A national land and forest agency maps woodland, farmland and flood plains from forest tracks where nothing can roll to take-off. It needs a battery-electric survey drone that rises and lands vertically and cruises on a fixed wing. One person carries it in an estate car, puts it together and flies long survey lines.

The aircraft go to regional offices under a framework tender. A spare wing or tail must fit any aircraft without matching. Offices keep their six-cell chargers (22.8 V nominal) and their multispectral camera. The camera looks straight down. Its body is 87 x 59 x 38 mm, with lenses 4 mm deeper; it weighs 0.3 kg, has four M3 threads on a 60 x 36 mm grid and takes 12 V, 8 W.

The maker is a small workshop for light airframes. It has no laminating shop, and its printer takes parts up to a third of a metre long.

| Need | Target or limit |
|---|---|
| Volume | 300 a year |
| Survey flight, camera aboard | 110 min at 18 m/s, 250 W mean |
| Mass ready to fly, with battery and camera | 6.6 kg |
| Payload, camera included | 1.5 kg |
| Take-off mass, full payload | 8 kg at most |
| Span | 2.6 m at most |
| Longest packed piece | 1.3 m at most |
| Gust load, full payload | 3 g |
| Touchdown, full payload | 1.2 m/s |
| Wind at take-off and landing | 8 m/s |
| Temperature | air -10 to 45 °C, skin to 60 °C in sun |
| Field assembly | one person, hex keys; no cable plugged by hand except the battery's |
| Spare wing, boom or tail | fits any aircraft |

# The design

**Two kinds of flight from one battery**

The survey sets the battery. 250 W for 1.83 h is 458 Wh. A six-cell pack of 25 Ah holds 22.8 x 25 = 570 Wh and weighs 2.7 kg. A plain multicopter is out: hovering at full payload takes about 57 A, or 1.3 kW, which empties that pack in under half an hour. Two minutes of hover cost 43 Wh, so the wing can have its 458 Wh and leave about 12% in reserve.

Tilting the lift rotors forward would save a motor. But a 15 x 5 inch propeller, right for hovering, advances only 0.127 m x 125 rev/s = 16 m/s at its 7,500 rpm peak, and I need 18. A tail-sitter would stand its whole wing up in an 8 m/s wind. I take four fixed lift rotors and a separate 18 x 10 inch nose propeller. The lift drives are dead mass in cruise, about 0.19 kg each with propeller and controller.

**Wing and rotor places**

I choose 2.3 m span and about 0.48 m² of area. At 18 m/s and 7.6 kg, induced drag is about 2.1 N. A 1.8 m wing would have 3.4 N, some 40 W more from the battery. Going to the 2.6 m limit saves only about 15 W and makes each panel 150 mm longer.

The rotors stand on two booms, 420 mm either side of the centre line and 774 mm apart fore and aft. The rear discs clear the trailing edge by about 34 mm. Seen from above, the nose propeller's tip passes about 8 mm inboard of the front discs; boom flex and play have to be shown to stay within that before both run together. With the booms at 400 mm the discs would cut each other.

Each lift motor gives 32 N at 26 A. Four give 128 N against 86 N at full payload, a ratio of 1.5. At 450 rpm/V a motor makes 0.021 N m/A, so 26 A is 0.55 N m, within its 35 A rating. The nose motor makes 0.032 N m/A; its controller holds it to 55 A, or 1.75 N m, and cruise needs about 11 A.

The nose propeller reaches 228 mm from a shaft only 133 mm above the ground, so it would strike 95 mm below the feet. A propeller that clears would have a third of the disc area, and legs 100 mm longer would be heavy and draggy. I keep the large one, with folding blades, and park it level for take-off and landing by a magnetic encoder behind the shaft. With the encoder alone, one fault could put the blades into the ground, so a separate optical sensor on the firewall looks across a 2 mm gap at a white mark on the motor's can. If the encoder fails, the controller turns the motor slowly until the sensor sees the mark, and holds it there. The mark is 10 mm wide, or 23° of the 50 mm can, which keeps the blades within 12° of level and their tips some 85 mm off the ground. The aircraft arms only if both agree. Before release, landings have to be tested with either one dead.

**Carrying the loads**

At 3 g and 8.8 kg the wing lifts 259 N. Ignoring the wing's own weight, half of that acts about 0.48 m outboard of the fuselage side plate, so the joint sees 62 N m. A 20 x 18 mm carbon tube has a section modulus of 270 mm³, giving about 230 MPa. A 16 x 14 tube would see 370. A second tube, 10 x 8 mm and 106 mm behind, takes the twist. Where the main tube ends, 426 mm out, the spar's carbon caps carry 25 N m over 29 mm, or about 115 MPa in their 5 x 1.5 mm section. A spruce web joins them.

The booms are aluminium tube, 32 x 0.5 mm. Peak thrust, 344 mm ahead of the front bolt, makes 11 N m; with the bolt holes taken out the stress is 43 MPa, or some 130 at their edges, against a yield of about 275. Aluminium also serves as heat sink: each lift controller lies on an aluminium cradle that is screwed down onto the tube wall, in the rotor's wash. The 31 mm bore takes the 22 x 10 mm controller. Such a thin wall dents if it is dropped on a stone; a padded carrying sleeve, not in the model yet, has to be added.

The legs are printed nylon, tapered so that their whole length springs. Both plug into one aluminium tube under the battery tray, which carries their bending moments across. The fin runs down to a rubber skid as the third foot.

**Skins without a laminating shop**

Printing a wing skin would take four lengths and three joints. Vacuum forming in ASA gives each shell in one piece, and at 300 a year female tools are reasonable. Every shell is split on a plane from which it draws. Walls are 0.75 mm on the pod, 0.85 on the fin, 1.0 on the wing and 0.75 on the tailplane.

Skins this thin need a skeleton, so plywood frames, trays, sills and ribs are laser-cut, with tenons and notches to locate most of them. Spruce stringers hold the wing skins against buckling. Glass tape backs the leading edges and printed strips back the fuselage seams. ASA grows more in the sun than wood and carbon, so the skins may ripple between stringers, whose spacing still has to be calculated against buckling.

Hatches, fairings, control surfaces and brackets are sintered nylon. The ailerons and elevator exceed the printer, so each is two lengths with a bonded spigot. A 578 mm aileron grows about 2.3 mm over 40 K while its spruce web hardly moves; 2 mm of room at each end covers that.

**Servos and camera**

Servo arm and horn are both 15 mm, so surface and servo turn alike. Full dynamic pressure at 20 m/s, 245 Pa, on the whole elevator gives 245 x 0.486 x 0.064 x 0.032 = 0.24 N m, and on an aileron 0.14. The servos are rated at 0.5 N m.

The camera hangs on four gel dampers of 2.5 N/mm, which gives about 28 Hz against at least 18 / 0.254 = 71 Hz, its rate without slip, from the nose propeller, which alone turns on survey. A 1.5 kg payload sags 1.5 mm. Rubber-faced ears on the camera plate stand 2 mm above hooks on the side plates, so they are free in level flight and take the load in a hard landing.

**Wiring, building and mending**

Full thrust everywhere draws 4 x 26 + 49 = 153 A, through a 200 A anti-spark battery plug. Each wing takes 52 A on a 12 AWG pair through 90 A blind-mate plugs at root and pylon. The root sockets float 0.5 mm each way, so the tubes and not the contacts carry the wing. Two hoses run from the pitot tube to a sensor in the left servo bay.

The skeleton and the nose with its motor go into the right fuselage half, then the left half closes over them. Wings are built on the lower skin and closed by the upper. Sleeves and plugs are bonded in a jig with their mates in place, so that spares interchange. In service the nose motor comes out aft through the battery hatch, lift controllers slide out of the boom ends, and servos lie under screwed covers.

**Check against the brief**

- Survey flight: to be tested. The energy suffices at 250 W, but if 55% of it becomes thrust power I need a lift-to-drag ratio near 10.
- Ready-to-fly mass, 6.6 kg: missed. My estimate is 7.58 kg, the price of ASA, nylon and aluminium where laminates would be lighter. Before release 0.98 kg has to come out, starting with the wings' 0.8 kg of ASA skin and the sintered nylon, which would also bring full payload down to 7.8 kg, or the agency has to accept 7.58 kg and a 0.7 kg payload. The model doesn't yet have this saving.
- Payload, 1.5 kg: the rotors lift it, but only about 0.7 kg fits under the take-off limit, so missed.
- Take-off mass, 8 kg: missed, 8.8 kg at full payload until that saving is made.
- Span: met, 2.3 m of 2.6 m.
- Longest packed piece: met, the fuselage at 1.17 m of 1.3 m.
- 22.8 V chargers and camera fit: met, by a six-cell pack, holes on 60 x 36 mm and a 12 V, 1 A supply for the camera's 0.67 A.
- Gusts of 3 g: tube and caps hold by calculation, at 230 and 115 MPa against roughly 600 for lengthwise carbon in compression; sleeves, bonds and skins to be tested.
- Touchdown at 1.2 m/s, 6.3 J: to be tested.
- Wind of 8 m/s: to be tested.
- Temperature: the surfaces' end gaps suffice; skin ripple, the cold battery, the controllers in 45 °C air and the outer hinges, which shift 1 mm, to be tested.
- Field assembly: tools and plugs met, since hex keys and thumb screws do it and only the battery is plugged by hand; handling by one person to be tested.
- Interchangeable spares: to be tested across jigs.
- Volume, 300 a year: not shown. The processes suit it, but shop hours are not costed and have to be, at more than one aircraft a working day.

design.py (build123d, millimetres) builds the pieces and their assembly, and ends with product, the parts list, where each made piece names the folder of its shop programs. Its other words: bodies: what moves as one, the first standing still; joins: how the copies of a body hold; joints: a tree, each at 0 in the pose drawn; stops: copies that meet at the end of a range; loops: pins that close a linkage; cables: drawn only; order: each copy with the way it comes from, and how far; show: about six seconds of the product at work; yearly: how many are made in a year; spec: the ratings, loads, sizes and flows of such a product; drives: what moves each axis; tools: tool points with their payload; balances: it walks, flies, swims or balances. Part 1 of 4:

FILE: design.py
"""Electric quadplane mapping drone. x: toward the left wing tip, y: aft from the spinner's tip, z: up."""

import math
from collections import namedtuple
from functools import cache

from build123d import *


# ---------------------------------------------------------------- sizes
BOND, SKIN_BOND, TAPE_BOND = 0.1, 0.18, 0.24  # glue lines: in general, under the formed skins, and over the seam tapes
RIM = 0.08  # each half shell ends this far from its parting plane
SEAM = 0.5  # round hatches and covers
PLY = 3
RISER = 3  # straight wall of a forming tool beyond the parting plane

HULL_WALL, FIN_WALL = 0.75, 0.85  # the sheet thins more in the deep pod than in the shallow fin
STRIP_W, STRIP_T, TAPE_T, TAPE_REACH = 16, 0.8, 0.25, 7.5  # inside the seams of fuselage and leading edges
CONE_FRAME_YS, CONE_FRAME_W, FIN_STRIP, SOLE_T = (790, 884), 8, 20, 4
HULL_DRAFT = 1.5
NOSE_Y = 32
HULL = [  # y, half width, belly, back, fullness of the section (2 is an ellipse)
    (14, 15, 118, 148, 2), (NOSE_Y, 29, 104, 162, 2), (70, 48, 82, 185, 2.3), (130, 66, 65, 205, 2.85),
    (210, 79, 61, 216, 3.1), (320, 83, 63, 219, 3.1), (430, 82, 66, 217, 3.1), (540, 74, 72, 211, 3.05),
    (660, 58, 87, 201, 2.8), (780, 40, 108, 191, 2.4), (900, 28, 124, 185, 2.1), (1010, 19, 133, 178, 2),
    (1124, 10, 141, 165, 2)]
HULL_STATIONS = (14, 22, 32, 45, 61, 80, 103, 130, 163, 200, 240, *range(285, 1100, 50), 1124)
HATCH_WALL, HATCH_CORNER = 0.9, 10
HATCH_LIP, HATCH_LIP_PLACES = (2, 8, 3.5), (0.35, 0.68)  # thickness, depth, taper; shares of a side edge
Hatch = namedtuple("Hatch", "side outline catch_y frame_y")  # side: 1 on top, -1 below; outline in y, z
HATCHES = {
    "battery": Hatch(1, [(62, 240), (102, 160), (252, 169), (252, 240)], 225, 255),
    "avionics": Hatch(1, [(325, 240), (345, 199), (505, 187), (505, 240)], 478, 508),
    "radio": Hatch(1, [(552, 240), (570, 190), (690, 179), (690, 240)], 663, 693),
    "camera": Hatch(-1, [(345, 40), (345, 86), (505, 90), (505, 40)], 478, 508)}
SILLS = {"battery": (112, 255 - BOND, 6), "avionics": (255, 570, 8), "radio": (556, 693 - BOND, 6), "camera": (255, 560, 8)}  # from y, to y, width
CATCH_PAD, CATCH_BLOCK, CATCH_PITCH, CATCH_SIZE = 2, 5, 16, 23
KNOB_NECK, KNOB_WASHER, BRACKET_PEG = (2.3, 1.5, 7.5), (7, 2.4, 0.5), (3, 18, 5)  # diameter, from, to; diameter, bore, thickness; diameter, pitch, drop
VENT_Y, VENT_Z, VENT_SIZE, VENT_SLIT, VENT_SLIT_PITCH = 202, 129, (45, 30), (3.2, 33), 57
ANTENNA_AT, ANTENNA_LEAN, ANTENNA_STEM = (46, 536, 205), 36, 6
ANTENNA_FOOT, ANTENNA_PAD, ANTENNA_SEAT = (24, 1.2), (27, 1.6), 8  # side, thickness
LEG = [(94, 52, 204, 17, 23), (70, 68, 204, 10.5, 18), (46, 90, 206, 8, 14), (24, 107, 208.5, 5.5, 12), (3, 122, 211, 3.8, 11)]  # z, x, y, half sizes
GEAR_TUBE, GEAR_TUBE_WALL = (96, 30, 15), 1  # both legs plug into it
LEG_ROOT, LEG_ROOT_CORNER = tuple(size - 2 * (GEAR_TUBE_WALL + BOND) for size in GEAR_TUBE[1:]), 3
PAD_SIZE, PAD_T = (7, 20), 3

# Frames and trays
NOSE_FRAME_Y, GEAR_FRAME_Y, SPAR_FRAME_Y = 128, 217, 335
TENON, TENON_X = 12, 30  # between the battery tray and its frames
BATTERY_TRAY_Z, BATTERY_TRAY_W, BATTERY_TRAY_Y, BATTERY_STOP = 85, 104, 93, (56, 8, 6)
STOP_PEG, STOP_PEGS, STOP_FOOT, STOP_STEPS = 4, (32, 7), (44, 20), 2  # the rear stop moves two pitches each way
DECK_Z, DECK_W, DECK_TAIL_W, DECK_TONGUES, DECK_TENON_YS = 126, 94, 72, (84, 56), (400, 480)
SIDE_PLATE_Z, SIDE_PLATE_NOSE, SIDE_PLATE_TENONS = (114, 186), (328, 152), ((116, 140), (134, 154))
BATTERY, BATTERY_Y, BATTERY_PAD = (92, 200, 64), 204, 2
STRAP_YS, STRAP_W, STRAP_T = (148, 240), 20, 1.2
BATTERY_PLUG_AT, BATTERY_PLUG = (61, 166), (17, 34)
BOARD, BOARD_Y, BOARD_T, BOARD_HOLES, BOARD_HOLES_Y, STANDOFF_H = (88, 80), 402, 1.6, (80, 38), 16, 8
TERMINALS = {"battery": ([(-7, -32), (7, -32)], [(21, -32), (35, -32)]), "cruise": ([(-21, -32)], [(-35, -32)]),  # on the board: plus, minus
             "left": ([(21, -17)], [(35, -17)]), "right": ([(-21, -17)], [(-35, -17)])}
BOARD_SOCKETS = {"camera": (-24, 33), "autopilot": (-10, 33), "servos A": (6, 33), "servos B": (26, 33)}
AUTOPILOT, AUTOPILOT_Y, AUTOPILOT_FOOT = (70, 34, 17), 478, 4
AUTOPILOT_SOCKETS = (11, 9)  # pitch on top and behind
CAMERA, CAMERA_Y, CAMERA_SCREWS = (87, 59, 38), 416, (60, 36)
DAMPER_D, DAMPER_H, DAMPER_GRID, CAMERA_PLATE_T = 10, 10, (44, 80), 2
CAMERA_EARS, CAMERA_BUFFER, CAMERA_SINK, CAMERA_SWAY = (106, 16), (7, 3), 2, 3  # span, width; width, thickness; free travel down; up and aft
CAMERA_HOOK, CAMERA_SLIDE = (36, 18, 8), CAMERA_EARS[1] + 1  # width of the shank, depth of the ledge at its root and tip; the camera's way over it
RADIO_Y = 608

# Flying surfaces. A station is: place along the span, leading edge, trailing edge, fullness.
# A shape is the fullness of one side at the nose, in the middle and at the tail.
Foil = namedtuple("Foil", "stations shapes wall bond")
TRAILING_EDGE = 0.7  # height of each skin there
TIP_TURNS = (0, 15, 30, 45, 58, 70, 80, 87)
HALF_SPAN, ROOT_X, ROOT_CHORD, TIP_NOSE, TIP_TAIL, WING_TIP = 1150, 105, 254, 9, 164, 62
WING_AT, INCIDENCE = (0, 272, 159), 1.3
WING_SHAPES, WING_WALL = {1: (0.27, 0.41, 0.27), -1: (0.10, 0.0, 0.04)}, 1.0
RIB_SHAPES = {**WING_SHAPES, 1: (0.27, 0.404, 0.27)}  # the glue line over a rib swells toward its crest
TAIL_HALF_SPAN, TAIL_NOSE, TAIL_SWEEP, TAIL_END, TAIL_TIP, TAIL_Z = 303, 1043, 45, 1216, 55, 269
THIN_SHAPES, TAIL_WALL = {1: (0.13,) * 3, -1: (0.13,) * 3}, 0.75
FIN_END, FIN_TOP, FIN_SPIGOT = 1169, 248, 12
FIN_SPAR_Y, FIN_SPAR_FOOT, FIN_TENON, FIN_SOCKETS = 1043, 128, 8, (4.5, 3)
FIN_BLEND = [  # y, share of the pod's half height where it starts, reach beyond the pod, depth under both skins
    (916, 0.85, 0.5, 1.5), (936, 0.72, 5, 0.3), (962, 0.58, 9, 0.15), (995, 0.45, 11, 0.15), (1035, 0.35, 11, 0.15), (1075, 0.35, 11, 0.15), (1118, 0.35, 9, 0.15)]
FIN_ROWS = [  # z, leading edge, fullness
    (-10, 1082, 1), (10, 1059, 1), (30, 1036, 1), (58, 1004, 1), (80, 975, 1), (97, 950, 1),
    (112, 921, 1), (128, 887, 1), (152, 864, 1), (174, 884, 1), (187, 912, 1), (198, 939, 1), (218, 972, 1),
    (FIN_TOP - FIN_SPIGOT, 995, 1), (FIN_TOP, 1009, 1), (266, 1027, 1)]

# Wing structure in the wing's own frame
SPAR_Y, SPAR_T, SPAR_END, SPAR_CAP, RIB_TENON = 63.5, 5, 1087, 1.5, (6, 14)
STRINGER_YS, STRINGER_T, STRINGER_EAR, STRINGER_END = {"front": 128, "rear": 186, "outer": 112}, 2, 5, 746.8
Joiner = namedtuple("Joiner", "d bore y z end")
MAIN_JOINER, REAR_JOINER = Joiner(20, 18, 76.8, 12.5, 426), Joiner(10, 8, 183, 9, 165)
SLEEVE_WALL, SLEEVE_PLAY = 0.6, 0.2
PLUG, PLUG_Y, PLUG_Z, TAIL_PLUG = (28, 11.8, 12), 112, 13, (14, 6, 7)
SOCKET_FLOAT, SOCKET_FLANGE, RETAINER, RETAINER_SCREWS = 0.5, (20, 17, 4, 2), (41, 23, 1.5), 35  # flange: length, height, depth, thickness
LOCK_Y, LOCK_SPAN, LOCK_W, LOCK_PITCH, LOCK_TOP, LOCK_INSERT_Z, LOCK_BOSS = 50, (31, 100), 22, 15, 34, 26.5, 7
AILERON_RIB_XS, NOSE_RIB_X = (484, 1082), 760
PITOT_X, PITOT_Z, PITOT_D, PITOT_OUT = 805, 2.9, 5, 32
PITOT_SCREW_Y, PITOT_SCREW_Z, PITOT_INSERT_Z = 22, PITOT_Z - PITOT_D / 2 - 5, -2.9
TAIL_SPAR_Y, TAIL_SCREW_YS, TAIL_PLUG_Y, TAIL_RIB_W, TAIL_SEAT, TAIL_BOSS = 1120.5, (1060, 1133), 1095, 13, 11, 8
TAIL_HALVING, TAIL_SEAT_PLAY = -5, 0.4  # the tailplane lies on its bed; the bosses only locate it

# Control surfaces: length, gap at each end, hinge line to trailing edge, places of the hinges, hinge line to their seats, travel each way.
# Nylon grows more with heat than the web it hangs on, so the long surfaces have wider gaps, and hinges whose free shanks flex
Flap = namedtuple("Flap", "length gap chord hinges seat travel")
AILERON, AILERON_X = Flap(578, 2, 44, (-250, -60, 60, 250), 5.5, 20), 785
ELEVATOR, ELEVATOR_HORN_X = Flap(486, 2, 64, (-215, -70, 70, 215), 5.5, 20), -14
RUDDER, RUDDER_Z, RUDDER_HORN_Z = Flap(207, 1, 51, (-80, 80), 2.6, 25), 130.5, 118
AILERON_POSE, ELEVATOR_POSE = (-12, 12), -3  # left and right aileron; trailing edge up is positive
FLAP_WALL, WEB_T, FIN_POST_T, SHROUD = 0.8, 3, 4, 0.6
FLAP_JOINT, FLAP_SPIGOT, HINGE_SEAT, HORN_POST_Y = 30, 15, (8, 16), 2.6  # seat: width, rear end
HINGE_D, HINGE_CLEAR, HINGE_BLOCK = 3, 8.5, (12, 8)
ARM, LINK, BALL_X, BALL_D, STUD_STEM = 15, 50, 4.4, 4.8, 6  # arm and horn are alike, so the linkage is a parallelogram
SERVO, SERVO_AXIS, SERVO_TOP, SERVO_LUG = (26, 30, 10), 7, -3, (-11, 3.2)
SERVO_BAY, SERVO_BAY_AT, SERVO_BAY_WALL, SERVO_BAY_TOP = (37, 44), (-13.5, -58), 2.4, 17.4
COVER_SCREWS, COVER_PAD = ((-29.5, -38.5), (2.5, -77.5)), (5.5, 2)
SENSOR, SENSOR_AT = (14, 20, 8), (-25, -70, 7)  # airspeed sensor, in the left aileron's servo bay

# Booms and lift drives
BOOM_X, BOOM_Z, BOOM_D, BOOM_WALL = 420, 134, 32, 0.5
ROTOR_Y, ROTOR_PITCH, BOOM_OVERHANG, TAIL_CAP = 337, 774, 34, 34
MOTOR_SEAT, MOTOR_NOTCH, MOTOR_CIRCLE = 10, 48, 25  # motor base: 4 x M3 on a 25 mm circle
SADDLE_L, SADDLE_DECK, SADDLE_FOOT, SADDLE_BORE, SADDLE_CHAMFER = 30, 2.5, -5, 9, 0.6
SADDLE_CHANNEL = ((23.6, MOTOR_SEAT - SADDLE_DECK), (26.4, 3))  # width, roof
BOOM_BOLT_YS, BOOM_SLEEVE, HARD_POINT, HARD_POINT_Z = (294, 414), (8, 5.2), (12, 14), 155.5
BOLT_SADDLE, BOOM_SQUEEZE, BOOM_KEY, BOOM_KEY_Y, BOOM_KEY_Z = (14, 2), 0.2, (3, 8), 360, 150
PYLON = [(236, 5), (250, 8), (264, 16), (280, 21), (330, 22), (400, 19), (450, 14), (495, 10), (520, 5)]  # y, height
PYLON_W, PYLON_FOOT = 29, 9
ESC, ESC_FROM_MOTOR, CRADLE, CRADLE_FLOOR, CAP_SCREW, CAP_POST = (22, 56, 10), 75, (20, 40), -10.4, 5, -5.5
Motor = namedtuple("Motor", "d stator stack can base_d shaft bearing")
LIFT_MOTOR = Motor(45, 40, 14, 25, 36, 4, (11, 4))
LIFT_HEIGHT, PROP_HUB, PROP_SCREWS, PROP_WASHER = 38, (20, 4), 12, 1.5  # propeller seat: 4 mm pilot, 2 x M3 at 12 mm
LIFT_BLADE = [  # radius, chord, angle, thickness, shift of the middle toward the trailing edge
    (8.5, 9, 4, 3.4, 0), (18, 12, 10, 3.4, 0), (32, 26, 19, 3.4, 0), (50, 41, 21, 3.4, 1), (70, 40, 16, 3, 1),
    (105, 34, 11, 2.4, 1), (145, 25, 8, 1.8, 0), (178, 17, 6.5, 1.2, 0), (190.5, 9, 6, 0.8, 0)]
ROTORS = {  # side, end, hand (1: anticlockwise from above), angle of the blades
    "front left": (1, -1, -1, -64), "front right": (-1, -1, 1, 10), "rear left": (1, 1, 1, -60), "rear right": (-1, 1, -1, 40)}

# Cruise drive; lengths count from the spinner's tip
THRUST_Z, CRUISE_POSE = 133, 4
CRUISE_MOTOR, CRUISE_SHAFT_Y = Motor(50, 41, 20, 33, 38, 6, (13, 5)), 8
FIREWALL_Y, FIREWALL_T, FIREWALL_GRID, FIREWALL_ARM = 74, 3, 60, 14  # the motor stands ahead of it
INLET_Y, INLET_D, LINER_END = 30.5, 54, 85
ENCODER, ENCODER_MAGNET, SHAFT_SHOULDER = (18, 5), (6, 2.5), 14
PARKING_SENSOR, PARKING_SENSOR_R = (6, 8, 12), 30  # on an arm of the firewall, 2 mm from the white mark on the motor's can
CONE = [(0, 8.5), (3, 13), (8, 17.7), (13, 20.5), (19, 22)]  # y, radius
CONE_ROOMS = [(40, 14.5), (35, 9.5), (24, 4.5)]  # diameter, floor
YOKE, YOKE_Y, BLADE_PIVOT, BLADE_ROOT, YOKE_SCREWS = (66, 16, 9), 12, 28, 8, 24
FORK, FORK_FLOOR, BLADE_HEEL, BLADE_PIN = BLADE_ROOT + 0.2, 22, 5.5, 4
BLADE_FOLD = (-7, 63)  # forward until the heel meets the yoke, aft until the blade lies on the nose
BACK_PLATE = (48, 8, 2.5)  # diameter, length, web
CRUISE_BLADE = [  # from the pivot: radius, chord, angle, thickness, rake
    (2, 7, 88, 4.8, 0), (10, 10, 70, 5, 0), (24, 19, 42, 5, 1), (48, 29, 31, 4.5, 3), (85, 33, 23, 3.6, 6),
    (130, 29, 16, 2.6, 10), (170, 21, 12, 1.8, 13), (193.5, 14, 10, 1.2, 15), (200.5, 7, 10, 0.8, 16)]
CRUISE_ESC, CRUISE_ESC_AT = (32, 60, 12), (16, SPAR_FRAME_Y + PLY, 104)  # behind the spar frame, at the camera hatch

# Satellite receiver on the fin
PUCK_D, PUCK_H, PUCK_Y, PUCK_Z, PUCK_STRAP_YS, PUCK_STRAP_END, PUCK_STRAP_T = 65, 17, 1010, 269, (1022, 1038), 200, 1.2
PUCK_EAR, PUCK_SCREW_Z = (9, 1.5), 7  # width, thickness
ARMING_BUTTON = (9, 1.5)  # diameter, height above the receiver


# ---------------------------------------------------------------- lofted bodies
def curve(points, ends=None):
    return Edge.make_spline(points, ends, parameters=list(range(len(points))), scale=False)


def closed(edge, *corners):
    """The edge, closed by straight lines from its end through the corners to its start."""
    path = [edge @ 1, *corners, edge @ 0]
    return Wire([edge, *(Edge.make_line(a, b) for a, b in zip(path, path[1:]))])


def block(x0, x1, y0, y1, z0, z1):
    (x0, x1), (y0, y1), (z0, z1) = sorted((x0, x1)), sorted((y0, y1)), sorted((z0, z1))
    return Solid.make_box(x1 - x0, y1 - y0, z1 - z0, Plane((x0, y0, z0)))


def rod(d, start, way, length):
    return Solid.make_cylinder(d / 2, length, Plane(start, z_dir=way))


@cache
def hull_lines():
    ys = [row[0] for row in HULL]
    return [Edge.make_spline(points, parameters=ys).geom_adaptor()
            for points in ([row[1:4] for row in HULL], [(row[4], row[0], 0) for row in HULL])]


def hull_row(y, inset=0.0):
    """Half width, belly, back and fullness at y, inset under the outer skin."""
    sizes, fullness = hull_lines()
    (width, belly, back), slopes = Vector(sizes.Value(y)), Vector(sizes.DN(y, 1))
    a, b, c = (inset * math.hypot(1, slope) for slope in slopes)
    return width - a, belly + b, back - c, max(fullness.Value(y).X(), 2)


def hull_flank(y, inset, side=1):
    """One side of the section at y, from the back round to the belly."""
    width, belly, back, n = hull_row(y, inset)
    lean, high, points = math.tan(math.radians(HULL_DRAFT)), (back - belly) / 2, []
    for k in range(17):
        across, up = abs(math.sin(k * math.pi / 16)), math.cos(k * math.pi / 16)
        reach = (across ** n + abs(up) ** n) ** (-1 / n)
        x = width * reach * across
        points.append(Vector(side * x, y, belly + high + (high - lean * x) * reach * up))
    step = width * math.pi / 16
    return curve(points, [Vector(side, 0, -lean) * step, Vector(-side, 0, -lean) * step])


def hull_x(y, z, inset):
    """Half width of the pod at that height."""
    width, belly, back, n = hull_row(y, inset)
    high, x = (back - belly) / 2, 0
    for _ in range(6):
        x = width * (1 - abs((z - belly - high) / (high - math.tan(math.radians(HULL_DRAFT)) * x)) ** n) ** (1 / n)
    return x


def hull_section(y, inset):
    return Wire([hull_flank(y, inset, 1), hull_flank(y, inset, -1)])


@cache
def hull(inset=0.0):
    """The whole pod without the fin."""
    return Solid.make_loft([hull_section(y, inset) for y in HULL_STATIONS])


@cache
def hull_half(inset=0.0):
    """The left half of the pod, running on past the parting plane."""
    past, flanks = -RISER - 3 * inset, [hull_flank(y, inset) for y in HULL_STATIONS[bool(inset):]]
    return Solid.make_loft([closed(e, e @ 1 + Vector(past, 0, 0), e @ 0 + Vector(past, 0, 0)) for e in flanks])


def panel(straight, half_span, tip, nose, tail, full, rounding):
    """Stations of a straight-tapered panel whose leading edge rounds off into the tip."""
    stations = [(x, nose(x), tail(x), full(x)) for x in straight]
    for turn in map(math.radians, TIP_TURNS):
        x = half_span - tip + tip * math.sin(turn)
        back = rounding * (1 - math.cos(turn)) * (tail(x) - nose(x))
        stations.append((x, nose(x) + back, tail(x), full(x) * math.cos(turn) ** 0.3))
    return stations


def along_wing(root, tip):
    return lambda x: root + (tip - root) * (x - ROOT_X) / (HALF_SPAN - ROOT_X)


WING = Foil(tuple(panel((90, 280, 470, 650, 800, 915, 995, 1042, 1070), HALF_SPAN, WING_TIP, along_wing(0, TIP_NOSE),
                        along_wing(ROOT_CHORD, TIP_TAIL), along_wing(1, 1), 0.6)), WING_SHAPES, WING_WALL, SKIN_BOND)
TAIL_HALF = panel((14, 45, 85, 130, 172, 205, 230), TAIL_HALF_SPAN, TAIL_TIP, lambda x: TAIL_NOSE + TAIL_SWEEP * x / TAIL_HALF_SPAN,
                  lambda x: TAIL_END, lambda x: 1 + 0.1 * x / TAIL_HALF_SPAN, 0.4)
TAIL = Foil((*((-x, *rest) for x, *rest in reversed(TAIL_HALF)), *TAIL_HALF), THIN_SHAPES, TAIL_WALL, SKIN_BOND)
FIN = Foil(tuple((z, nose, FIN_END, full) for z, nose, full in FIN_ROWS), THIN_SHAPES, FIN_WALL, SKIN_BOND)
FOILS = {"wing": WING, "tail": TAIL, "fin": FIN}


def station_at(foil, x):
    a, b = next((a, b) for a, b in zip(foil.stations, foil.stations[1:]) if x <= b[0])
    return tuple(p + (q - p) * (x - a[0]) / (b[0] - a[0]) for p, q in zip(a, b))


def height(foil, station, y, side, inset=0.0):
    """How far that side lies from the chord plane at y, inset under the outer skin."""
    (_, nose, tail, full), (a, b, c) = station, foil.shapes[side]

    def outer(y):
        s = max((y - nose) / (tail - nose), 0)
        return full * (tail - nose) * math.sqrt(s) * (1 - s) * (a * (1 - s) ** 2 + 2 * b * s * (1 - s) + c * s * s) + TRAILING_EDGE * s

    return outer(y) - inset * math.hypot(1, (outer(y + 0.01) - outer(y)) / 0.01)


def skin_z(foil, x, y, side, inset=0.0):
    return side * height(foil, station_at(foil, x), y, side, inset)


def flank(foil, station, side, inset=0.0, y0=None, y1=None, sweep=0.0):
    """One side of the section, from y0 or the leading edge to y1 or the trailing edge."""
    x, y1 = station[0] - inset * math.sin(sweep), station[2] - max(inset, 0) if y1 is None else y1
    if y0 is not None:
        ys = [y0 + (y1 - y0) * k / 7 for k in range(8)]
        return curve([Vector(x, y, side * height(foil, station, y, side, inset)) for y in ys])
    y0 = station[1] + inset * math.cos(sweep)
    ys = [y0 + (y1 - y0) * (1 - math.cos(k * math.pi / 28)) for k in range(1, 15)]
    return curve([Vector(x, y0, 0), *(Vector(x, y, side * height(foil, station, y, side, inset)) for y in ys)])


def half_section(edge, side, past):
    return closed(edge, *(Vector(p.X, p.Y, -side * past) for p in (edge @ 1, edge @ 0)))


@cache
def foil_half(name, side, inset=0.0):
    """One side of a flying surface, running on past the parting plane."""
    foil, sections = FOILS[name], []
    for k, station in enumerate(foil.stations):
        a, b = foil.stations[max(k - 1, 0)], foil.stations[min(k + 1, len(foil.stations) - 1)]
        edge = flank(foil, station, side, inset, sweep=math.atan2(b[1] - a[1], b[0] - a[0]))
        sections.append(half_section(edge, side, RISER + 1 + 4 * inset))
    return Solid.make_loft(sections)


def outline(foil, station, inset, y0=None, y1=None):
    """Both sides of the section as one closed line."""
    top, bottom = (flank(foil, station, side, inset, y0, y1) for side in (1, -1))
    front = [] if y0 is None else [Edge.make_line(top @ 0, bottom @ 0)]
    return Wire([top, Edge.make_line(top @ 1, bottom @ 1), bottom, *front])


def stretch(foil, x0, x1, inset, y0=None, y1=None):
    """A short length of a flying surface, or of the room in it."""
    return Solid.make_loft([outline(foil, station_at(foil, x), inset, y0, y1) for x in (x0, x1)], True)


# ---------------------------------------------------------------- places
def across(place):
    """The same place on the right side."""
    plane = Plane(place)
    origin, x_dir, z_dir = (Vector(-v.X, v.Y, v.Z) for v in (plane.origin, plane.x_dir, plane.z_dir))
    return Plane(origin, -x_dir, z_dir).location


def pair(place):
    return [place, across(place)]


def spot(place, *point):
    return tuple((place * Pos(*point)).position)


def way(place, *direction):
    return tuple(Vector(spot(place, *direction)) - place.position)


WING_PLACE = Pos(WING_AT) * Rot(-INCIDENCE, 0, 0)
TAIL_PLACE = Pos(0, 0, TAIL_Z)
FIN_PLACE = Plane((0, 0, 0), x_dir=(0, 0, 1), z_dir=(-1, 0, 0)).location
THRUST_PLACE = Pos(0, 0, THRUST_Z) * Rot(-90, 0, 0)  # its z runs aft along the thrust line
ANTENNA_PLACE = Pos(ANTENNA_AT) * Rot(0, ANTENNA_LEAN, 0)
PUCK_SCREWS = pair(Plane.YZ.offset(PUCK_D / 2 + PUCK_EAR[1]).location * Pos(PUCK_Y, PUCK_Z + PUCK_SCREW_Z))

# A hinge line's frame has x along the hinge, y aft and z toward the horn; radius is that of the surface's round nose.
HingeLine = namedtuple("HingeLine", "foil flap place radius drop horn_x")


def hinge_line(foil, flap, x, horn_x=0.0):
    y = station_at(foil, x)[2] - flap.chord
    ends = [station_at(foil, x + k * flap.length / 2) for k in (-1, 1)]
    sweep = math.degrees(math.atan2(ends[1][2] - ends[0][2], flap.length))
    top, bottom = (min(height(foil, s, s[2] - flap.chord, side) for s in ends) for side in (1, -1))
    drop = round((top - bottom) / 2, 1)
    return HingeLine(foil, flap, Pos(x, y, drop) * Rot(0, 0, sweep), round((top + bottom) / 2, 1), drop, horn_x)


AILERON_LINE = hinge_line(WING, AILERON, AILERON_X)
ELEVATOR_LINE = hinge_line(TAIL, ELEVATOR, 0, ELEVATOR_HORN_X)
RUDDER_LINE = hinge_line(FIN, RUDDER, RUDDER_Z, RUDDER_HORN_Z - RUDDER_Z)
FIN_POST_Y = RUDDER_LINE.place.position.Y - RUDDER_LINE.radius - 0.6 - FIN_POST_T  # its front face


def linkage(line):
    return line.place * Pos(line.horn_x, 0, 0)


def flat(place):
    """The place dropped onto the chord plane."""
    return Pos(0, 0, -place.position.Z) * place


def sleeve_d(joiner):
    return joiner.d + SLEEVE_PLAY + 2 * SLEEVE_WALL


def joiner_at(joiner):
    return spot(WING_PLACE, 0, joiner.y, joiner.z)[1:]


def in_wing(y, z):
    """The y in the wing's own frame of a point of the aircraft."""
    return spot(WING_PLACE.inverse(), 0, y, z)[1]


BOOM_PLUG_Y = spot(WING_PLACE, 0, PLUG_Y, 0)[1]
BOOM_PLUG_Z = BOOM_Z + BOOM_D / 2 + 2  # where the plug and its socket meet
BOOM_RIB_XS = tuple(BOOM_X + k * (HARD_POINT[0] / 2 + BOND + PLY / 2) for k in (-1, 1))
GEAR_PLACE = Pos(0, GEAR_FRAME_Y - BOND - GEAR_TUBE[1] / 2, BATTERY_TRAY_Z - BOND - GEAR_TUBE[2] / 2)


def mirrored(part):
    with BuildPart() as other:
        mirror(part, Plane.YZ)
    return other.part


# ---------------------------------------------------------------- shells
def flap_cutout(line):
    """What is trimmed from a skin for its control surface, in the chord plane."""
    with BuildSketch() as cutout:
        with Locations(flat(line.place) * Pos(0, -SHROUD * line.radius)):
            RectangleRounded(line.flap.length + 2 * line.flap.gap, line.flap.chord + 30, 2.1, align=(Align.CENTER, Align.MIN))
    return cutout.sketch


def servo_window(line, play=0.0):
    with BuildSketch() as window:
        with Locations(flat(linkage(line)) * Pos(SERVO_BAY_AT)):
            RectangleRounded(*(size + SERVO_BAY_WALL - 2 * play for size in SERVO_BAY), 3 - play)
    return window.sketch


def slot(line, x0, x1, y0, y1):
    with BuildSketch() as opening:
        with Locations(flat(linkage(line)) * Pos((x0 + x1) / 2, (y0 + y1) / 2)):
            RectangleRounded(x1 - x0, y1 - y0, 2.1)
    return opening.sketch


def rod_slot():
    return slot(AILERON_LINE, -3.8, BALL_X + 2.8, -LINK - 11, -15)


@cache
def wing_cutouts(side, pitot=False):
    with BuildSketch() as cutouts:
        add(flap_cutout(AILERON_LINE))
        if side > 0:
            add(rod_slot())
            with Locations((ROOT_X + LOCK_PITCH / 2, LOCK_Y)):
                Circle(LOCK_BOSS / 2 + 0.5)
            if pitot:
                with Locations((PITOT_X, station_at(WING, PITOT_X)[1])):
                    RectangleRounded(PITOT_D + 0.4, 10, 1.6)
        else:
            add(servo_window(AILERON_LINE))
            with Locations(*((BOOM_X, in_wing(y, HARD_POINT_Z)) for y in BOOM_BOLT_YS)):
                Circle(BOOM_SLEEVE[0] / 2 + 0.3)
            with Locations((BOOM_X, PLUG_Y)):
                RectangleRounded(PLUG[1] + 1.2, PLUG[0] + 1.2, 1.6)
            with Locations((BOOM_RIB_XS[1], in_wing(BOOM_KEY_Y, HARD_POINT_Z))):
                Circle(BOOM_KEY[0] / 2 + 0.5)
            if pitot:
                with Locations((PITOT_X, PITOT_SCREW_Y)):
                    Circle(2)
    return cutouts.sketch


@cache
def tail_cutouts(side):
    with BuildSketch() as cutouts:
        add(flap_cutout(ELEVATOR_LINE))
        with Locations(*((0, y) for y in TAIL_SCREW_YS)):
            Circle(TAIL_BOSS / 2 + 0.3)
        if side > 0:
            add(slot(ELEVATOR_LINE, -2.2, 2.2, -LINK - 8, -LINK + 8))
        else:
            add(servo_window(ELEVATOR_LINE))
            with Locations((0, TAIL_PLUG_Y)):
                RectangleRounded(TAIL_PLUG[1] + 1.2, TAIL_PLUG[0] + 1.2, 1.6)
    return cutouts.sketch


def foil_skin(name, side, root, cutouts):
    with BuildPart() as skin:
        add(foil_half(name, side))
        add(foil_half(name, side, FOILS[name].wall), mode=Mode.SUBTRACT)
        add(block(root, 2 * HALF_SPAN, -10, 2 * TAIL_END, side * RIM, side * 50), mode=Mode.INTERSECT)
        extrude(cutouts, 50, both=True, mode=Mode.SUBTRACT)
    return skin.part


def make_left_wing_upper_skin():
    return foil_skin("wing", 1, ROOT_X + BOND, wing_cutouts(1, pitot=True))


def make_left_wing_lower_skin():
    return foil_skin("wing", -1, ROOT_X + BOND, wing_cutouts(-1, pitot=True))


def make_right_wing_upper_skin():
    return mirrored(foil_skin("wing", 1, ROOT_X + BOND, wing_cutouts(1)))


def make_right_wing_lower_skin():
    return mirrored(foil_skin("wing", -1, ROOT_X + BOND, wing_cutouts(-1)))


def make_tailplane_upper_skin():
    return foil_skin("tail", 1, -HALF_SPAN, tail_cutouts(1))


def make_tailplane_lower_skin():
    return foil_skin("tail", -1, -HALF_SPAN, tail_cutouts(-1))


def hatch_sill(hatch, y):
    """Height of the fuselage's cut edge under a hatch."""
    (y1, z1), (y2, z2) = hatch.outline[1:3]
    return z1 + (z2 - z1) * (y - y1) / (y2 - y1)


def hatch_opening(hatch, play=0.0):
    """A hatch's outline seen from the side; it has play at both ends and seats on its side edges."""
    (y0, z0), (y1, _), (y2, _), (y3, z3) = hatch.outline
    corners = [(y0 + play, z0), *((y, hatch_sill(hatch, y)) for y in (y1 + play, y2 - play)), (y3 - play, z3)]
    with BuildSketch(Plane.YZ) as opening:
        Polygon(*corners[::hatch.side], align=None)
        fillet(opening.vertices(), HATCH_CORNER)
    return opening.sketch


@cache
def hull_cutouts():
    """All that is trimmed from a fuselage half, seen from the side."""
    with BuildSketch(Plane.YZ) as holes:
        with Locations((VENT_Y, VENT_Z)):
            RectangleRounded(*VENT_SIZE, 1.55)
            with GridLocations(VENT_SLIT_PITCH, 0, 2, 1):
                RectangleRounded(*VENT_SLIT, 1.55)
        for joiner in (MAIN_JOINER, REAR_JOINER):
            with Locations(joiner_at(joiner)):
                Circle(sleeve_d(joiner) / 2 + BOND)
        with Locations(spot(WING_PLACE, 0, PLUG_Y, PLUG_Z)[1:]):
            RectangleRounded(PLUG[0], PLUG[1] + 2, 4)  # wing harness
        with Locations(tuple(GEAR_PLACE.position)[1:]):
            RectangleRounded(LEG_ROOT[0] + 0.4, LEG_ROOT[1] + 0.4, LEG_ROOT_CORNER + 0.2)
    in_fin = [face.moved(FIN_PLACE) for sketch in (flap_cutout(RUDDER_LINE), servo_window(RUDDER_LINE)) for face in sketch.faces()]
    return [*holes.sketch.faces(), *in_fin, *(hatch_opening(hatch).face() for hatch in HATCHES.values())]


def fin_blend(side, hull_inset=0.0, fin_inset=0.0):
    """Fills the corner between the pod and the fin, above (side 1) or below."""
    sections = []
    for y, share, reach, sunk in FIN_BLEND:
        _, belly, back, _ = hull_row(y)
        low, high = ((belly + back) / 2 + side * rise for rise in (share * (back - belly) / 2, (back - belly) / 2 + reach))
        pod = [Vector(hull_x(y, z, hull_inset) - sunk, y, z) for z in (low, low + side * 0.1)]
        fin = [Vector(skin_z(FIN, z, y, 1, fin_inset) - sunk, y, z) for z in (high, high + side * 0.1)]
        edge = curve([pod[0], fin[0]], [(b - a).normalized() * abs(high - low) for a, b in (pod, fin)])
        sections.append(closed(edge, Vector(-2.5, y, high), Vector(-2.5, y, low)))
    return Solid.make_loft(sections)


@cache
def fuselage_half_body(hull_inset=0.0, fin_inset=0.0):
    body = hull_half(hull_inset).fuse(foil_half("fin", -1, fin_inset).moved(FIN_PLACE))
    for side in (1, -1):
        body = body.fuse(fin_blend(side, hull_inset, fin_inset))
    return body


@cache
def make_left_fuselage_half():
    with BuildPart() as half:
        add(fuselage_half_body())
        add(fuselage_half_body(HULL_WALL, FIN_WALL), mode=Mode.SUBTRACT)
        add(block(RIM, 100, NOSE_Y, TAIL_END, PAD_T, FIN_TOP), mode=Mode.INTERSECT)
        extrude(hull_cutouts(), 100, both=True, mode=Mode.SUBTRACT)
        with Locations(ANTENNA_PLACE):
            Cylinder(ANTENNA_STEM / 2 + 0.25, 20, mode=Mode.SUBTRACT)
    return half.part


def make_right_fuselage_half():
    return mirrored(make_left_fuselage_half())


# ---------------------------------------------------------------- inside the seams
LINING = HULL_WALL + SKIN_BOND


def lining(*rooms):
    """What lies within these rooms of a second skin inside the pod."""
    return [(hull(LINING) & room) - hull(LINING + STRIP_T) for room in rooms]


def seam_room(side, y0, y1):
    return block(-STRIP_W / 2, STRIP_W / 2, y0, y1, 150, 150 + 100 * side)


def seam_strip(side, y0, y1):
    """Both halves are bonded over it, along the back (side 1) or the belly."""
    with BuildPart() as strip:
        add(lining(seam_room(side, y0, y1)))
    return strip.part


def make_front_back_strip():
    return seam_strip(1, HATCHES["battery"].frame_y + PLY + BOND, hatch_nose(HATCHES["avionics"]) - SEAM)


def make_rear_back_strip():
    return seam_strip(1, HATCHES["avionics"].frame_y + PLY + BOND, hatch_nose(HATCHES["radio"]) - SEAM)


def make_front_belly_strip():
    return seam_strip(-1, LINER_END + BOND, hatch_nose(HATCHES["camera"]) - SEAM)


def make_rear_belly_strip():
    return seam_strip(-1, HATCHES["camera"].frame_y + PLY + BOND, HATCHES["radio"].frame_y - BOND)


def cone_strip(side):
    return seam_strip(side, HATCHES["radio"].frame_y + PLY + BOND, CONE_FRAME_YS[-1] + PLY)


def make_cone_back_strip():
    return cone_strip(1)


def make_cone_belly_strip():
    return cone_strip(-1)


def make_nose_liner():
    """Ties both halves together round the nose and carries the firewall; its lip is the mouth of the motor's air inlet."""
    bosses = [rod(9, (i * FIREWALL_GRID / 2, FIREWALL_Y, THRUST_Z + j * FIREWALL_GRID / 2), (0, -1, 0), 30) for i in (-1, 1) for j in (-1, 1)]
    with BuildPart() as liner:
        add(lining(block(-70, 70, NOSE_Y - 1, LINER_END, 60, 210)))
        add(hull(0.1) & block(-40, 40, INLET_Y, NOSE_Y - BOND, 90, 180))
        add([boss & hull(LINING + STRIP_T / 2) for boss in bosses])
        with Locations(THRUST_PLACE):
            Cylinder(INLET_D / 2, 2 * FIREWALL_Y, mode=Mode.SUBTRACT)
        with Locations(THRUST_PLACE * Pos(0, 0, FIREWALL_Y)), GridLocations(FIREWALL_GRID, FIREWALL_GRID, 2, 2):
            Hole(2, 6.5)
    return liner.part


def fin_strip(z0, z1, sole=False):
    """Inside the fin's leading edge, between two heights."""
    zs, inset = [z0, *(z for z, *_ in FIN_ROWS if z0 < z < z1), z1], FIN_WALL + SKIN_BOND
    room = lambda inset: foil_half("fin", -1, inset).moved(FIN_PLACE)
    with BuildPart() as strip:
        with BuildSketch(Plane.YZ):
            Polygon(*((station_at(FIN, z)[1] + FIN_STRIP, z) for z in zs), (NOSE_Y, z1), (NOSE_Y, z0), align=None)
        extrude(amount=20)
        add(room(inset + STRIP_T), mode=Mode.SUBTRACT)
        if sole:
            add(block(0, 20, FIN_SPAR_Y, FIN_END - 24, z0, z0 + SOLE_T))
        add(room(inset), mode=Mode.INTERSECT)
        mirror(about=Plane.YZ)
    return strip.part


def make_upper_fin_strip():
    return fin_strip(188, FIN_TOP - FIN_SPIGOT)


def make_lower_fin_strip():
    """Its foot is the sole on which the tail lands; the fin post stands in it."""
    with BuildPart() as strip:
        add(fin_strip(PAD_T + BOND, 116, sole=True))
        add(block(-2 - BOND, 2 + BOND, FIN_POST_Y - BOND, FIN_POST_Y + FIN_POST_T + BOND, 0, 2 * SOLE_T), mode=Mode.SUBTRACT)
    return strip.part


def seam_tape(foil, xs):
    """Laid wet into the lower skin's nose and cured standing up, so that the upper skin closes over it."""
    noses = [(x, station_at(foil, x)[1] + TAPE_REACH) for x in xs]
    room = lambda inset: Solid.make_loft([outline(foil, station_at(foil, x), foil.wall + inset) for x in (xs[0] - 1, *xs[1:-1], xs[-1] + 1)], True)
    with BuildPart() as tape:
        with BuildSketch():
            Polygon((xs[0], -10), (xs[-1], -10), *noses[::-1], align=None)
        extrude(amount=20, both=True)
        add(room(TAPE_BOND), mode=Mode.INTERSECT)
        add(room(TAPE_BOND + TAPE_T), mode=Mode.SUBTRACT)
    return tape.part


@cache
def wing_tape():
    return seam_tape(WING, (ROOT_X + PLY + 2 * BOND, SPAR_END - 5))


def make_left_wing_tape():
    with BuildPart() as tape:
        add(wing_tape())
        add(rod(PITOT_D + 0.2, (PITOT_X, 0, PITOT_Z), (0, 1, 0), 20), mode=Mode.SUBTRACT)
    return tape.part


def make_right_wing_tape():
    return mirrored(wing_tape())


def make_tailplane_tape():
    return seam_tape(TAIL, (-TAIL_RIB_X + 2, -TAIL_HALF[0][0], TAIL_HALF[0][0], TAIL_RIB_X - 2))


# ---------------------------------------------------------------- hatches and fittings on the fuselage
def hull_edge(y, side, inset=0.0):
    """Height of the back (side 1) or the belly (side -1) on the centre line."""
    return hull_row(y, inset)[2 if side > 0 else 1]


def catch_place(hatch):
    """On the outside of a hatch's catch pad, z pointing out."""
    z = round(hull_edge(hatch.catch_y, hatch.side) + hatch.side * 0.6, 1)
    return Pos(0, hatch.catch_y, z) * Rot(0, 90 - 90 * hatch.side, 0)


def hatch_nose(hatch):
    """Where a hatch's front edge crosses the centre line."""
    (y0, z0), (y1, z1) = hatch.outline[:2]
    y = y1
    for _ in range(12):
        y = y1 + (y0 - y1) * (hull_edge(y, hatch.side) - z1) / (z0 - z1)
    return y


def sill_place(name):
    """In the middle plane of a hatch's sills, whose faces are flush with the fuselage's cut edges."""
    hatch, y = HATCHES[name], SILLS[name][0]
    slope = math.degrees(math.atan(hatch_sill(hatch, y + 1) - hatch_sill(hatch, y)))
    return Pos(0, y, hatch_sill(hatch, y)) * Rot(slope, 0, 0) * Pos(0, 0, -hatch.side * PLY / 2)


def sill_edge(name, y):
    """Half width of the pod over a sill's outer edge."""
    hatch = HATCHES[name]
    return min(hull_x(y, hatch_sill(hatch, y) - hatch.side * down, HULL_WALL + BOND) for down in (0, PLY))


def sill(name):
    """A longeron that stiffens a cut edge of the fuselage and is the ledge for the hatch."""
    (y0, y1, width), run = SILLS[name], way(sill_place(name), 0, 1, 0)[1]
    ys = [y0 + (y1 - y0 - 0.2) * k / 10 for k in range(11)]
    with BuildPart() as longeron:
        with BuildSketch():
            with BuildLine():
                a, b = (Spline(*((sill_edge(name, y) - inward, (y - y0) / run) for y in ys)) for inward in (0, width))
                Line(a @ 0, b @ 0)
                Line(a @ 1, b @ 1)
            make_face()
        extrude(amount=PLY / 2, both=True)
    return longeron.part


def make_battery_sill():
    return sill("battery")


def make_avionics_sill():
    return sill("avionics")


def make_radio_sill():
    return sill("radio")


def make_camera_sill():
    return sill("camera")


def hatch_lips(name):
    """Ribs that land on the sills; their tapered noses lead the hatch in between them."""
    hatch, (thick, depth, taper), lips = HATCHES[name], HATCH_LIP, []
    (y1, _), (y2, _) = hatch.outline[1:3]
    for y in (y1 + share * (y2 - y1) for share in HATCH_LIP_PLACES):
        face, z = min(sill_edge(name, y + k * thick) for k in (-1, 1)) - SILLS[name][2] - 0.3, hatch_sill(hatch, y) + hatch.side * BOND
        corners = [(100, 0), (face, 0), (face, -1.5), (face - taper, -depth), (face - taper - 2, -depth), (face - taper - 2, 40), (100, 40)]
        blank = Face(Wire.make_polygon([(x, y - thick / 2, z + hatch.side * up) for x, up in corners]))
        lips.append(Solid.extrude(blank, (0, thick, 0)) & hull(HATCH_WALL / 2))
    return [*lips, *(lip.mirror(Plane.YZ) for lip in lips)]


def hatch_cover(name):
    hatch = HATCHES[name]
    side, nose = hatch.side, hatch_nose(hatch)
    under = lambda y, inset: (y, hull_edge(y, side, inset))
    with BuildPart() as cover:
        extrude(hatch_opening(hatch, SEAM), 100, both=True)
        add(hull(), mode=Mode.INTERSECT)
        add(hull(HATCH_WALL), mode=Mode.SUBTRACT)
        add(hatch_lips(name))
        with BuildSketch(Plane.YZ):  # tongue that hooks under the seam strip
            Polygon(*[under(nose - 5, 2.3), under(nose + 2, 2.3), under(nose + 2.5, 0.65), under(nose + 9, 0.65),
                      under(nose + 9, 3.8), under(nose - 5, 3.8)][::-side], align=None)
        extrude(amount=7, both=True)
        with BuildSketch(catch_place(hatch)):  # pad, with a skirt round the catch block
            RectangleRounded(CATCH_SIZE + 3, CATCH_SIZE + 3, 5.5)
        extrude(amount=-CATCH_PAD - 1.2)
        with BuildSketch(catch_place(hatch) * Pos(0, 0, -CATCH_PAD)):
            RectangleRounded(CATCH_SIZE + 0.6, CATCH_SIZE + 0.6, 4.3)
        extrude(amount=-2, mode=Mode.SUBTRACT)
        with Locations(catch_place(hatch)):
            Cylinder(1.7, 10, mode=Mode.SUBTRACT)
            with GridLocations(CATCH_PITCH, CATCH_PITCH, 2, 2):
                Cylinder(1.2, 10, mode=Mode.SUBTRACT)
        if side < 0:
            with BuildSketch(Plane.XY.offset(hull_edge(CAMERA_Y, side))):  # the camera looks through here
                with Locations((0, CAMERA_Y)):
                    RectangleRounded(56, 42, 6)
            extrude(amount=8, both=True, mode=Mode.SUBTRACT)
    return cover.part


def make_battery_hatch():
    return hatch_cover("battery")


def make_avionics_hatch():
    return hatch_cover("avionics")


def make_radio_hatch():
    return hatch_cover("radio")


def make_camera_hatch():
    return hatch_cover("camera")


def make_catch_block():
    """Screwed under a hatch; it holds the knob's retaining washer and seats on the bracket."""
    with BuildPart() as guide:
        with BuildSketch(Plane.XY.offset(-CATCH_PAD)):
            RectangleRounded(CATCH_SIZE, CATCH_SIZE, 4)
            Circle(1.6, mode=Mode.SUBTRACT)
            with GridLocations(CATCH_PITCH, CATCH_PITCH, 2, 2):
                Circle(0.9, mode=Mode.SUBTRACT)
        extrude(amount=-CATCH_BLOCK)
        add(rod(KNOB_WASHER[0] + 0.4, (0, 0, -CATCH_PAD), (0, 0, -1), KNOB_WASHER[2] + 0.1), mode=Mode.SUBTRACT)
    return guide.part


def make_catch_bracket():
    """Its back is pegged and bonded to a frame."""
    hatch = HATCHES["avionics"]
    reach = hatch.frame_y - hatch.catch_y - BOND
    with BuildPart() as bracket:
        with BuildSketch():
            Circle(5)
            Polygon((-5, 0), (5, 0), (14, reach), (-14, reach), align=None)
            Polygon((-3, 8), (3, 8), (8.5, reach - 4), (-8.5, reach - 4), align=None, mode=Mode.SUBTRACT)
        extrude(amount=-5)
        add(block(-14, 14, reach - 3, reach, -9, 0))
        Hole(2)
        add([rod(BRACKET_PEG[0], (k * BRACKET_PEG[1] / 2, reach, -BRACKET_PEG[2]), (0, 1, 0), PLY) for k in (-1, 1)])
    return bracket.part


def bracket_place(hatch):
    return catch_place(hatch) * Pos(0, 0, -CATCH_PAD - CATCH_BLOCK)


def make_left_vent():
    """A louvred duct behind the three openings in the side of the nose."""
    floor, long, high = 67, VENT_SLIT_PITCH + VENT_SLIT[0] + 2, VENT_SLIT[1] + 2
    side = Plane.YZ.offset(floor).shift_origin((floor, VENT_Y, VENT_Z))
    with BuildPart() as vent:
        with BuildSketch(side):
            RectangleRounded(long + 4, high + 4, 3)
        extrude(amount=25)
        with BuildSketch(side.offset(1)):
            Rectangle(long + 1, high + 1)
            with GridLocations(6, 0, 11, 1):
                Rectangle(1, high + 1, mode=Mode.SUBTRACT)
        extrude(amount=25, mode=Mode.SUBTRACT)
        with BuildSketch(side):  # outlets to the battery bay
            with GridLocations(6, 0, 8, 1):
                Rectangle(4, high / 3)
        extrude(amount=2, mode=Mode.SUBTRACT)
        add(hull(HULL_WALL + SKIN_BOND), mode=Mode.INTERSECT)
    return vent.part


def make_right_vent():
    return mirrored(make_left_vent())


def on_shoulder(side, under, over):
    """A square patch that follows the pod round the left antenna, between two heights above the skin."""
    with BuildPart() as patch:
        with BuildSketch(ANTENNA_PLACE):
            RectangleRounded(side, side, 2.5)
        extrude(amount=10, both=True)
        add(hull(-over), mode=Mode.INTERSECT)
        add(hull(-under), mode=Mode.SUBTRACT)
    return patch.part


def make_left_antenna_pad():
    with BuildPart() as pad:
        add(on_shoulder(ANTENNA_PAD[0], BOND, ANTENNA_PAD[1]))
        with Locations(ANTENNA_PLACE):
            Cylinder(ANTENNA_STEM / 2 + 0.25, 20, mode=Mode.SUBTRACT)
    return pad.part


def make_right_antenna_pad():
    return mirrored(make_left_antenna_pad())


def make_left_antenna_base():
    (side, thick), under = ANTENNA_FOOT, ANTENNA_PAD[1] + BOND
    with BuildPart() as base:
        with Locations(ANTENNA_PLACE * Pos(0, 0, ANTENNA_SEAT)):
            Cone(11.5, 5.2, 9, align=(Align.CENTER, Align.CENTER, Align.MAX))
        add(hull(-under - thick / 2), mode=Mode.SUBTRACT)
        add(on_shoulder(side, under, under + thick))
        with Locations(ANTENNA_PLACE):
            Cylinder(ANTENNA_STEM / 2 + 0.05, 40, mode=Mode.SUBTRACT)
    return base.part


def make_right_antenna_base():
    return mirrored(make_left_antenna_base())


@cache
def make_left_leg():
    """Tapered for an even stress, so that all of it springs in a hard landing."""
    (width, deep), (_, y, z) = LEG_ROOT, GEAR_PLACE.position
    with BuildPart() as leg:
        for level, *middle, thick, chord in LEG:
            with BuildSketch(Plane.XY.offset(level)):
                with Locations(tuple(middle)):
                    Ellipse(thick, chord)
        loft()
        add(hull(-BOND), mode=Mode.SUBTRACT)
        with BuildSketch(Plane.YZ.offset(6)) as root:  # passes through the skin into the gear tube
            with Locations((y, z)):
                RectangleRounded(width, deep, LEG_ROOT_CORNER)
        tongue = extrude(root.sketch, 70, mode=Mode.PRIVATE)
        add(tongue & hull(-1))
        chamfer(leg.faces().sort_by(Axis.X)[0].edges(), 0.6)
        with BuildSketch(Plane.XY.offset(z)):  # hollow where the moment has run out
            Polygon((6, y - 11), (40, y - 2), (40, y + 2), (6, y + 11), align=None)
        extrude(amount=deep / 2 - 2, both=True, mode=Mode.SUBTRACT)
    return leg.part


def make_right_leg():
    return mirrored(make_left_leg())

def make_gear_tube():
    """Under the battery tray; it carries the legs' moments from one to the other."""
    length, *section = GEAR_TUBE
    with BuildPart() as sleeve:
        with BuildSketch(Plane.YZ):
            Rectangle(*section)
            Rectangle(*(size - 2 * GEAR_TUBE_WALL for size in section), mode=Mode.SUBTRACT)
        extrude(amount=length / 2, both=True)
    return sleeve.part


def make_ground_pad():
    with BuildPart() as pad:
        with BuildSketch():
            RectangleRounded(*PAD_SIZE, 3)
        extrude(amount=PAD_T)
    return pad.part


def make_tail_skid():
    """Under the sole of the fin."""
    with BuildPart() as skid:
        extrude(Face(outline(FIN, station_at(FIN, PAD_T), 0).moved(FIN_PLACE)), PAD_T, dir=(0, 0, -1))
    return skid.part


@cache
def make_left_root_fairing():
    """In the wing's own frame: flares from the root section into the fuselage."""
    face, straight = ROOT_X - BOND, 92
    flare = ((straight, 0, 1), (88, 1, 1), (84, 3.5, 1), (79, 8, 1), (72, 14, 0.98), (58, 20, 0.94))  # x, growth, fullness
    section = lambda x, grow, full, inset, end=None: outline(WING, (x, -grow, ROOT_CHORD + 2 * grow, full), inset, None, end)
    (length, high, depth, thick), seat, play = SOCKET_FLANGE, SOCKET_FLANGE[2] - 0.2, 2 * SOCKET_FLOAT
    round_socket = lambda long, tall, deep: block(ROOT_X - deep, face, PLUG_Y - long / 2, PLUG_Y + long / 2, PLUG_Z - tall / 2, PLUG_Z + tall / 2)
    with BuildPart() as fairing:
        add(Solid.make_loft([section(*row, 0) for row in flare]))
        extrude(Face(section(*flare[0], 0)), face - straight, dir=(1, 0, 0))
        room = Solid.extrude(Face(section(50, 0, 1, 1, ROOT_CHORD - 18)), (face - 51.6, 0, 0))
        bosses = [rod(sleeve_d(j) + 2.6, (40, j.y, j.z), (1, 0, 0), 70) for j in (MAIN_JOINER, REAR_JOINER)]
        bosses += [round_socket(RETAINER[0] + 2.4, RETAINER[1] + 2.4, seat + 1), round_socket(length + 3, high + 3, depth + thick + 1.4),
                   *(rod(5, (face, PLUG_Y + k * RETAINER_SCREWS / 2, PLUG_Z), (-1, 0, 0), 11) for k in (-1, 1)),
                   block(straight, face, LOCK_Y - 5, LOCK_Y + 5, 18, 40)]
        add(room.cut(*bosses), mode=Mode.SUBTRACT)
        with BuildSketch(Plane.YZ):
            for joiner in (MAIN_JOINER, REAR_JOINER):
                with Locations((joiner.y, joiner.z)):
                    Circle(sleeve_d(joiner) / 2 + BOND)
            with Locations((PLUG_Y, PLUG_Z)):
                Rectangle(PLUG[0] + play, PLUG[1] + play)
        extrude(amount=ROOT_X, mode=Mode.SUBTRACT)
        # the socket floats between the floor of this recess and its retainer
        add([round_socket(RETAINER[0] + 0.4, RETAINER[1] + 0.4, seat), round_socket(length + play, high + play, depth + thick + 0.2)], mode=Mode.SUBTRACT)
        add([rod(1.8, (face, PLUG_Y + k * RETAINER_SCREWS / 2, PLUG_Z), (-1, 0, 0), 11) for k in (-1, 1)], mode=Mode.SUBTRACT)
        with Locations((ROOT_X - LOCK_PITCH / 2, LOCK_Y, LOCK_TOP)):
            Hole(2, 13)
        add(hull(-BOND).moved(WING_PLACE.inverse()), mode=Mode.SUBTRACT)
    return fairing.part


def make_right_root_fairing():
    return mirrored(make_left_root_fairing())


def make_socket_retainer():
    """Keeps the root socket in its fairing and leaves it free to follow the wing's plug."""
    with BuildPart() as retainer:
        with BuildSketch():
            RectangleRounded(RETAINER[1], RETAINER[0], 3)
            Rectangle(PLUG[1] + 2 * SOCKET_FLOAT, PLUG[0] + 2 * SOCKET_FLOAT, mode=Mode.SUBTRACT)
            with GridLocations(0, RETAINER_SCREWS, 1, 2):
                Circle(1.2, mode=Mode.SUBTRACT)
        extrude(amount=RETAINER[2])
    return retainer.part


def make_wing_lock():
    """A strap across the root seam, screwed to the fairing and to the wing."""
    root = station_at(WING, ROOT_X)
    with BuildPart() as lock:
        under, over = (flank(WING, (0, *root[1:]), 1, inset, *LOCK_SPAN) for inset in (-0.02, -1.8))
        extrude(Face(Wire([under, over, Edge.make_line(under @ 0, over @ 0), Edge.make_line(under @ 1, over @ 1)])), LOCK_W / 2, both=True)
        with BuildSketch(Plane.XY.offset(LOCK_TOP)):
            with Locations((0, LOCK_Y)):
                SlotOverall(LOCK_W + 1, LOCK_BOSS + 2)
        extrude(amount=-10)
        extrude(Face(half_section(under, 1, 0)), LOCK_W, both=True, mode=Mode.SUBTRACT)
        with Locations((0, LOCK_Y, LOCK_TOP)), GridLocations(LOCK_PITCH, 0, 2, 1):
            Hole(1.7)
    return lock.part


def make_fin_head():
    """Closes the fin and carries the tailplane and the satellite receiver."""
    top, seat, rear = station_at(FIN, FIN_TOP), TAIL_Z - TAIL_SEAT - TAIL_SEAT_PLAY, TAIL_END - ELEVATOR.chord - 9
    upright = lambda z, inset, y0=None, y1=None: Face(outline(FIN, (z, *top[1:]), inset, y0, y1).moved(FIN_PLACE))
    with BuildPart() as head:
        extrude(upright(FIN_TOP + BOND, 0), TAIL_Z - FIN_TOP - 4, dir=(0, 0, 1))
        add(block(-20, 20, rear, TAIL_END, FIN_TOP + 4, TAIL_Z), mode=Mode.SUBTRACT)
        extrude(upright(FIN_TOP + BOND, FIN_WALL + SKIN_BOND, top[1] + 6, TAIL_SCREW_YS[1]), FIN_SPIGOT - 2, dir=(0, 0, -1))
        for z, y, half_x, half_y in ((FIN_TOP + BOND, 1025, 5, 14), (258, 1018, 8.5, 15.5), (PUCK_Z - PUCK_STRAP_T - BOND, 1011, 17, 19)):
            with BuildSketch(Plane.XY.offset(z)):  # pedestal
                with Locations((0, y)):
                    Ellipse(half_x, half_y)
        loft()
        for y in TAIL_SCREW_YS:
            add(rod(TAIL_BOSS + 3, (0, y, FIN_TOP + BOND), (0, 0, 1), 14))
        add(foil_half("tail", -1, -0.03).moved(TAIL_PLACE), mode=Mode.SUBTRACT)  # bed for the tailplane
        with BuildSketch(Plane.XY.offset(seat)):  # a round seat locates the tailplane and a slotted one clocks it
            with Locations((0, TAIL_SCREW_YS[0])):
                Circle(TAIL_BOSS / 2 + 0.15)
            with Locations((0, TAIL_SCREW_YS[1])):
                SlotOverall(TAIL_BOSS + 1.3, TAIL_BOSS + 0.3, 90)
        extrude(amount=10, mode=Mode.SUBTRACT)
        for y in TAIL_SCREW_YS:
            add(rod(5, (0, y, seat), (0, 0, -1), 8.5), mode=Mode.SUBTRACT)
        with BuildSketch(Plane.XY.offset(FIN_TOP - FIN_SPIGOT)):  # cable ways
            with Locations((0, TAIL_PLUG_Y)):
                Rectangle(TAIL_PLUG[1] + 2 * BOND, TAIL_PLUG[0] + 2 * BOND)
        extrude(amount=40, mode=Mode.SUBTRACT)
        add(rod(7, (0, 1030, FIN_TOP - FIN_SPIGOT), (0, -0.45, 1), 40), mode=Mode.SUBTRACT)
        for y0, y1, half in ((1036, 1052, FIN_SOCKETS[0]), (1068, 1085, 5), (1105, 1125, FIN_SOCKETS[1])):
            add(block(-half, half, y0, y1, FIN_TOP - FIN_SPIGOT, seat), mode=Mode.SUBTRACT)
        for y, thick in ((FIN_SPAR_Y, PLY), (FIN_POST_Y, FIN_POST_T)):  # both spars of the fin run up into the head
            add(block(-20, 20, y - BOND, y + thick + BOND, FIN_TOP - FIN_SPIGOT, FIN_TOP + BOND), mode=Mode.SUBTRACT)
    return head.part


def make_receiver_strap():
    """Tray under the satellite receiver, with a strap down each side of the fin."""
    y0, y1 = PUCK_STRAP_YS
    over = lambda z: (skin_z(FIN, z, y1, 1) + 1.1, z)
    with BuildPart() as strap:
        with BuildSketch(Plane.XZ.offset(-y0)):
            Polygon((0, PUCK_STRAP_END), over(PUCK_STRAP_END), over(222), over(FIN_TOP - 4), (20.5, PUCK_Z), (19, PUCK_Z),
                    (over(FIN_TOP - 4)[0] - 1.4, FIN_TOP - 4), (0, FIN_TOP - 4), align=None)
        extrude(amount=y0 - y1)
        add(foil_half("fin", -1, -BOND).moved(FIN_PLACE), mode=Mode.SUBTRACT)
        mirror(about=Plane.YZ)
        with BuildSketch(Plane.XY.offset(PUCK_Z - BOND)):
            with Locations((0, PUCK_Y)):
                Circle(PUCK_D / 2 - 4)
            with Locations((0, (y0 + y1) / 2)):
                Rectangle(40, y1 - y0)
            with Locations((0, 1015)):
                Circle(4, mode=Mode.SUBTRACT)
        extrude(amount=BOND - PUCK_STRAP_T)
        add(block(-30, 30, y0, y1, PUCK_Z - BOND, PUCK_Z + 1), mode=Mode.SUBTRACT)
        for ear in PUCK_SCREWS:  # each ear is screwed to the receiver's side
            with BuildSketch(ear):
                Circle(PUCK_EAR[0] / 2)
                Rectangle(PUCK_EAR[0], PUCK_SCREW_Z + PUCK_STRAP_T, align=(Align.CENTER, Align.MAX))
                Circle(1.7, mode=Mode.SUBTRACT)
            extrude(amount=-PUCK_EAR[1])
            with Locations(ear * Pos(0, -PUCK_SCREW_Z - BOND)):
                Box(PUCK_EAR[0], PUCK_STRAP_T - BOND, 8, align=(Align.CENTER, Align.MAX, Align.MAX))
    return strap.part


# ---------------------------------------------------------------- frames and trays
def frame_plate(y, windows=(), top=None, bond=SKIN_BOND):
    """A frame with its front face at y. windows: x, z of the middle, width, height, corner radius."""
    snug = min((y, y + PLY), key=lambda at: hull_row(at)[0])
    with BuildPart() as frame:
        extrude(Face(hull_section(snug, HULL_WALL + bond)), PLY, dir=(0, 1 if snug == y else -1, 0))
        if top:
            add(block(-100, 100, y - 1, y + PLY + 1, top, TAIL_Z), mode=Mode.SUBTRACT)
        with BuildSketch(Plane.XZ.offset(-y)):
            for x, z, width, high, corner in windows:
                with Locations((x, z)):
                    Circle(corner) if width == high == 2 * corner else RectangleRounded(width, high, corner)
        extrude(amount=-PLY, mode=Mode.SUBTRACT)
    return frame.part


def window(half_width, z0, z1, corner=1):
    return 0, (z0 + z1) / 2, 2 * half_width, z1 - z0, corner


def both_sides(x, *rest):
    return (x, *rest), (-x, *rest)


def mortises(x, z, width, high):
    return both_sides(x, z, width + 2 * BOND, high + 2 * BOND, 0.1)
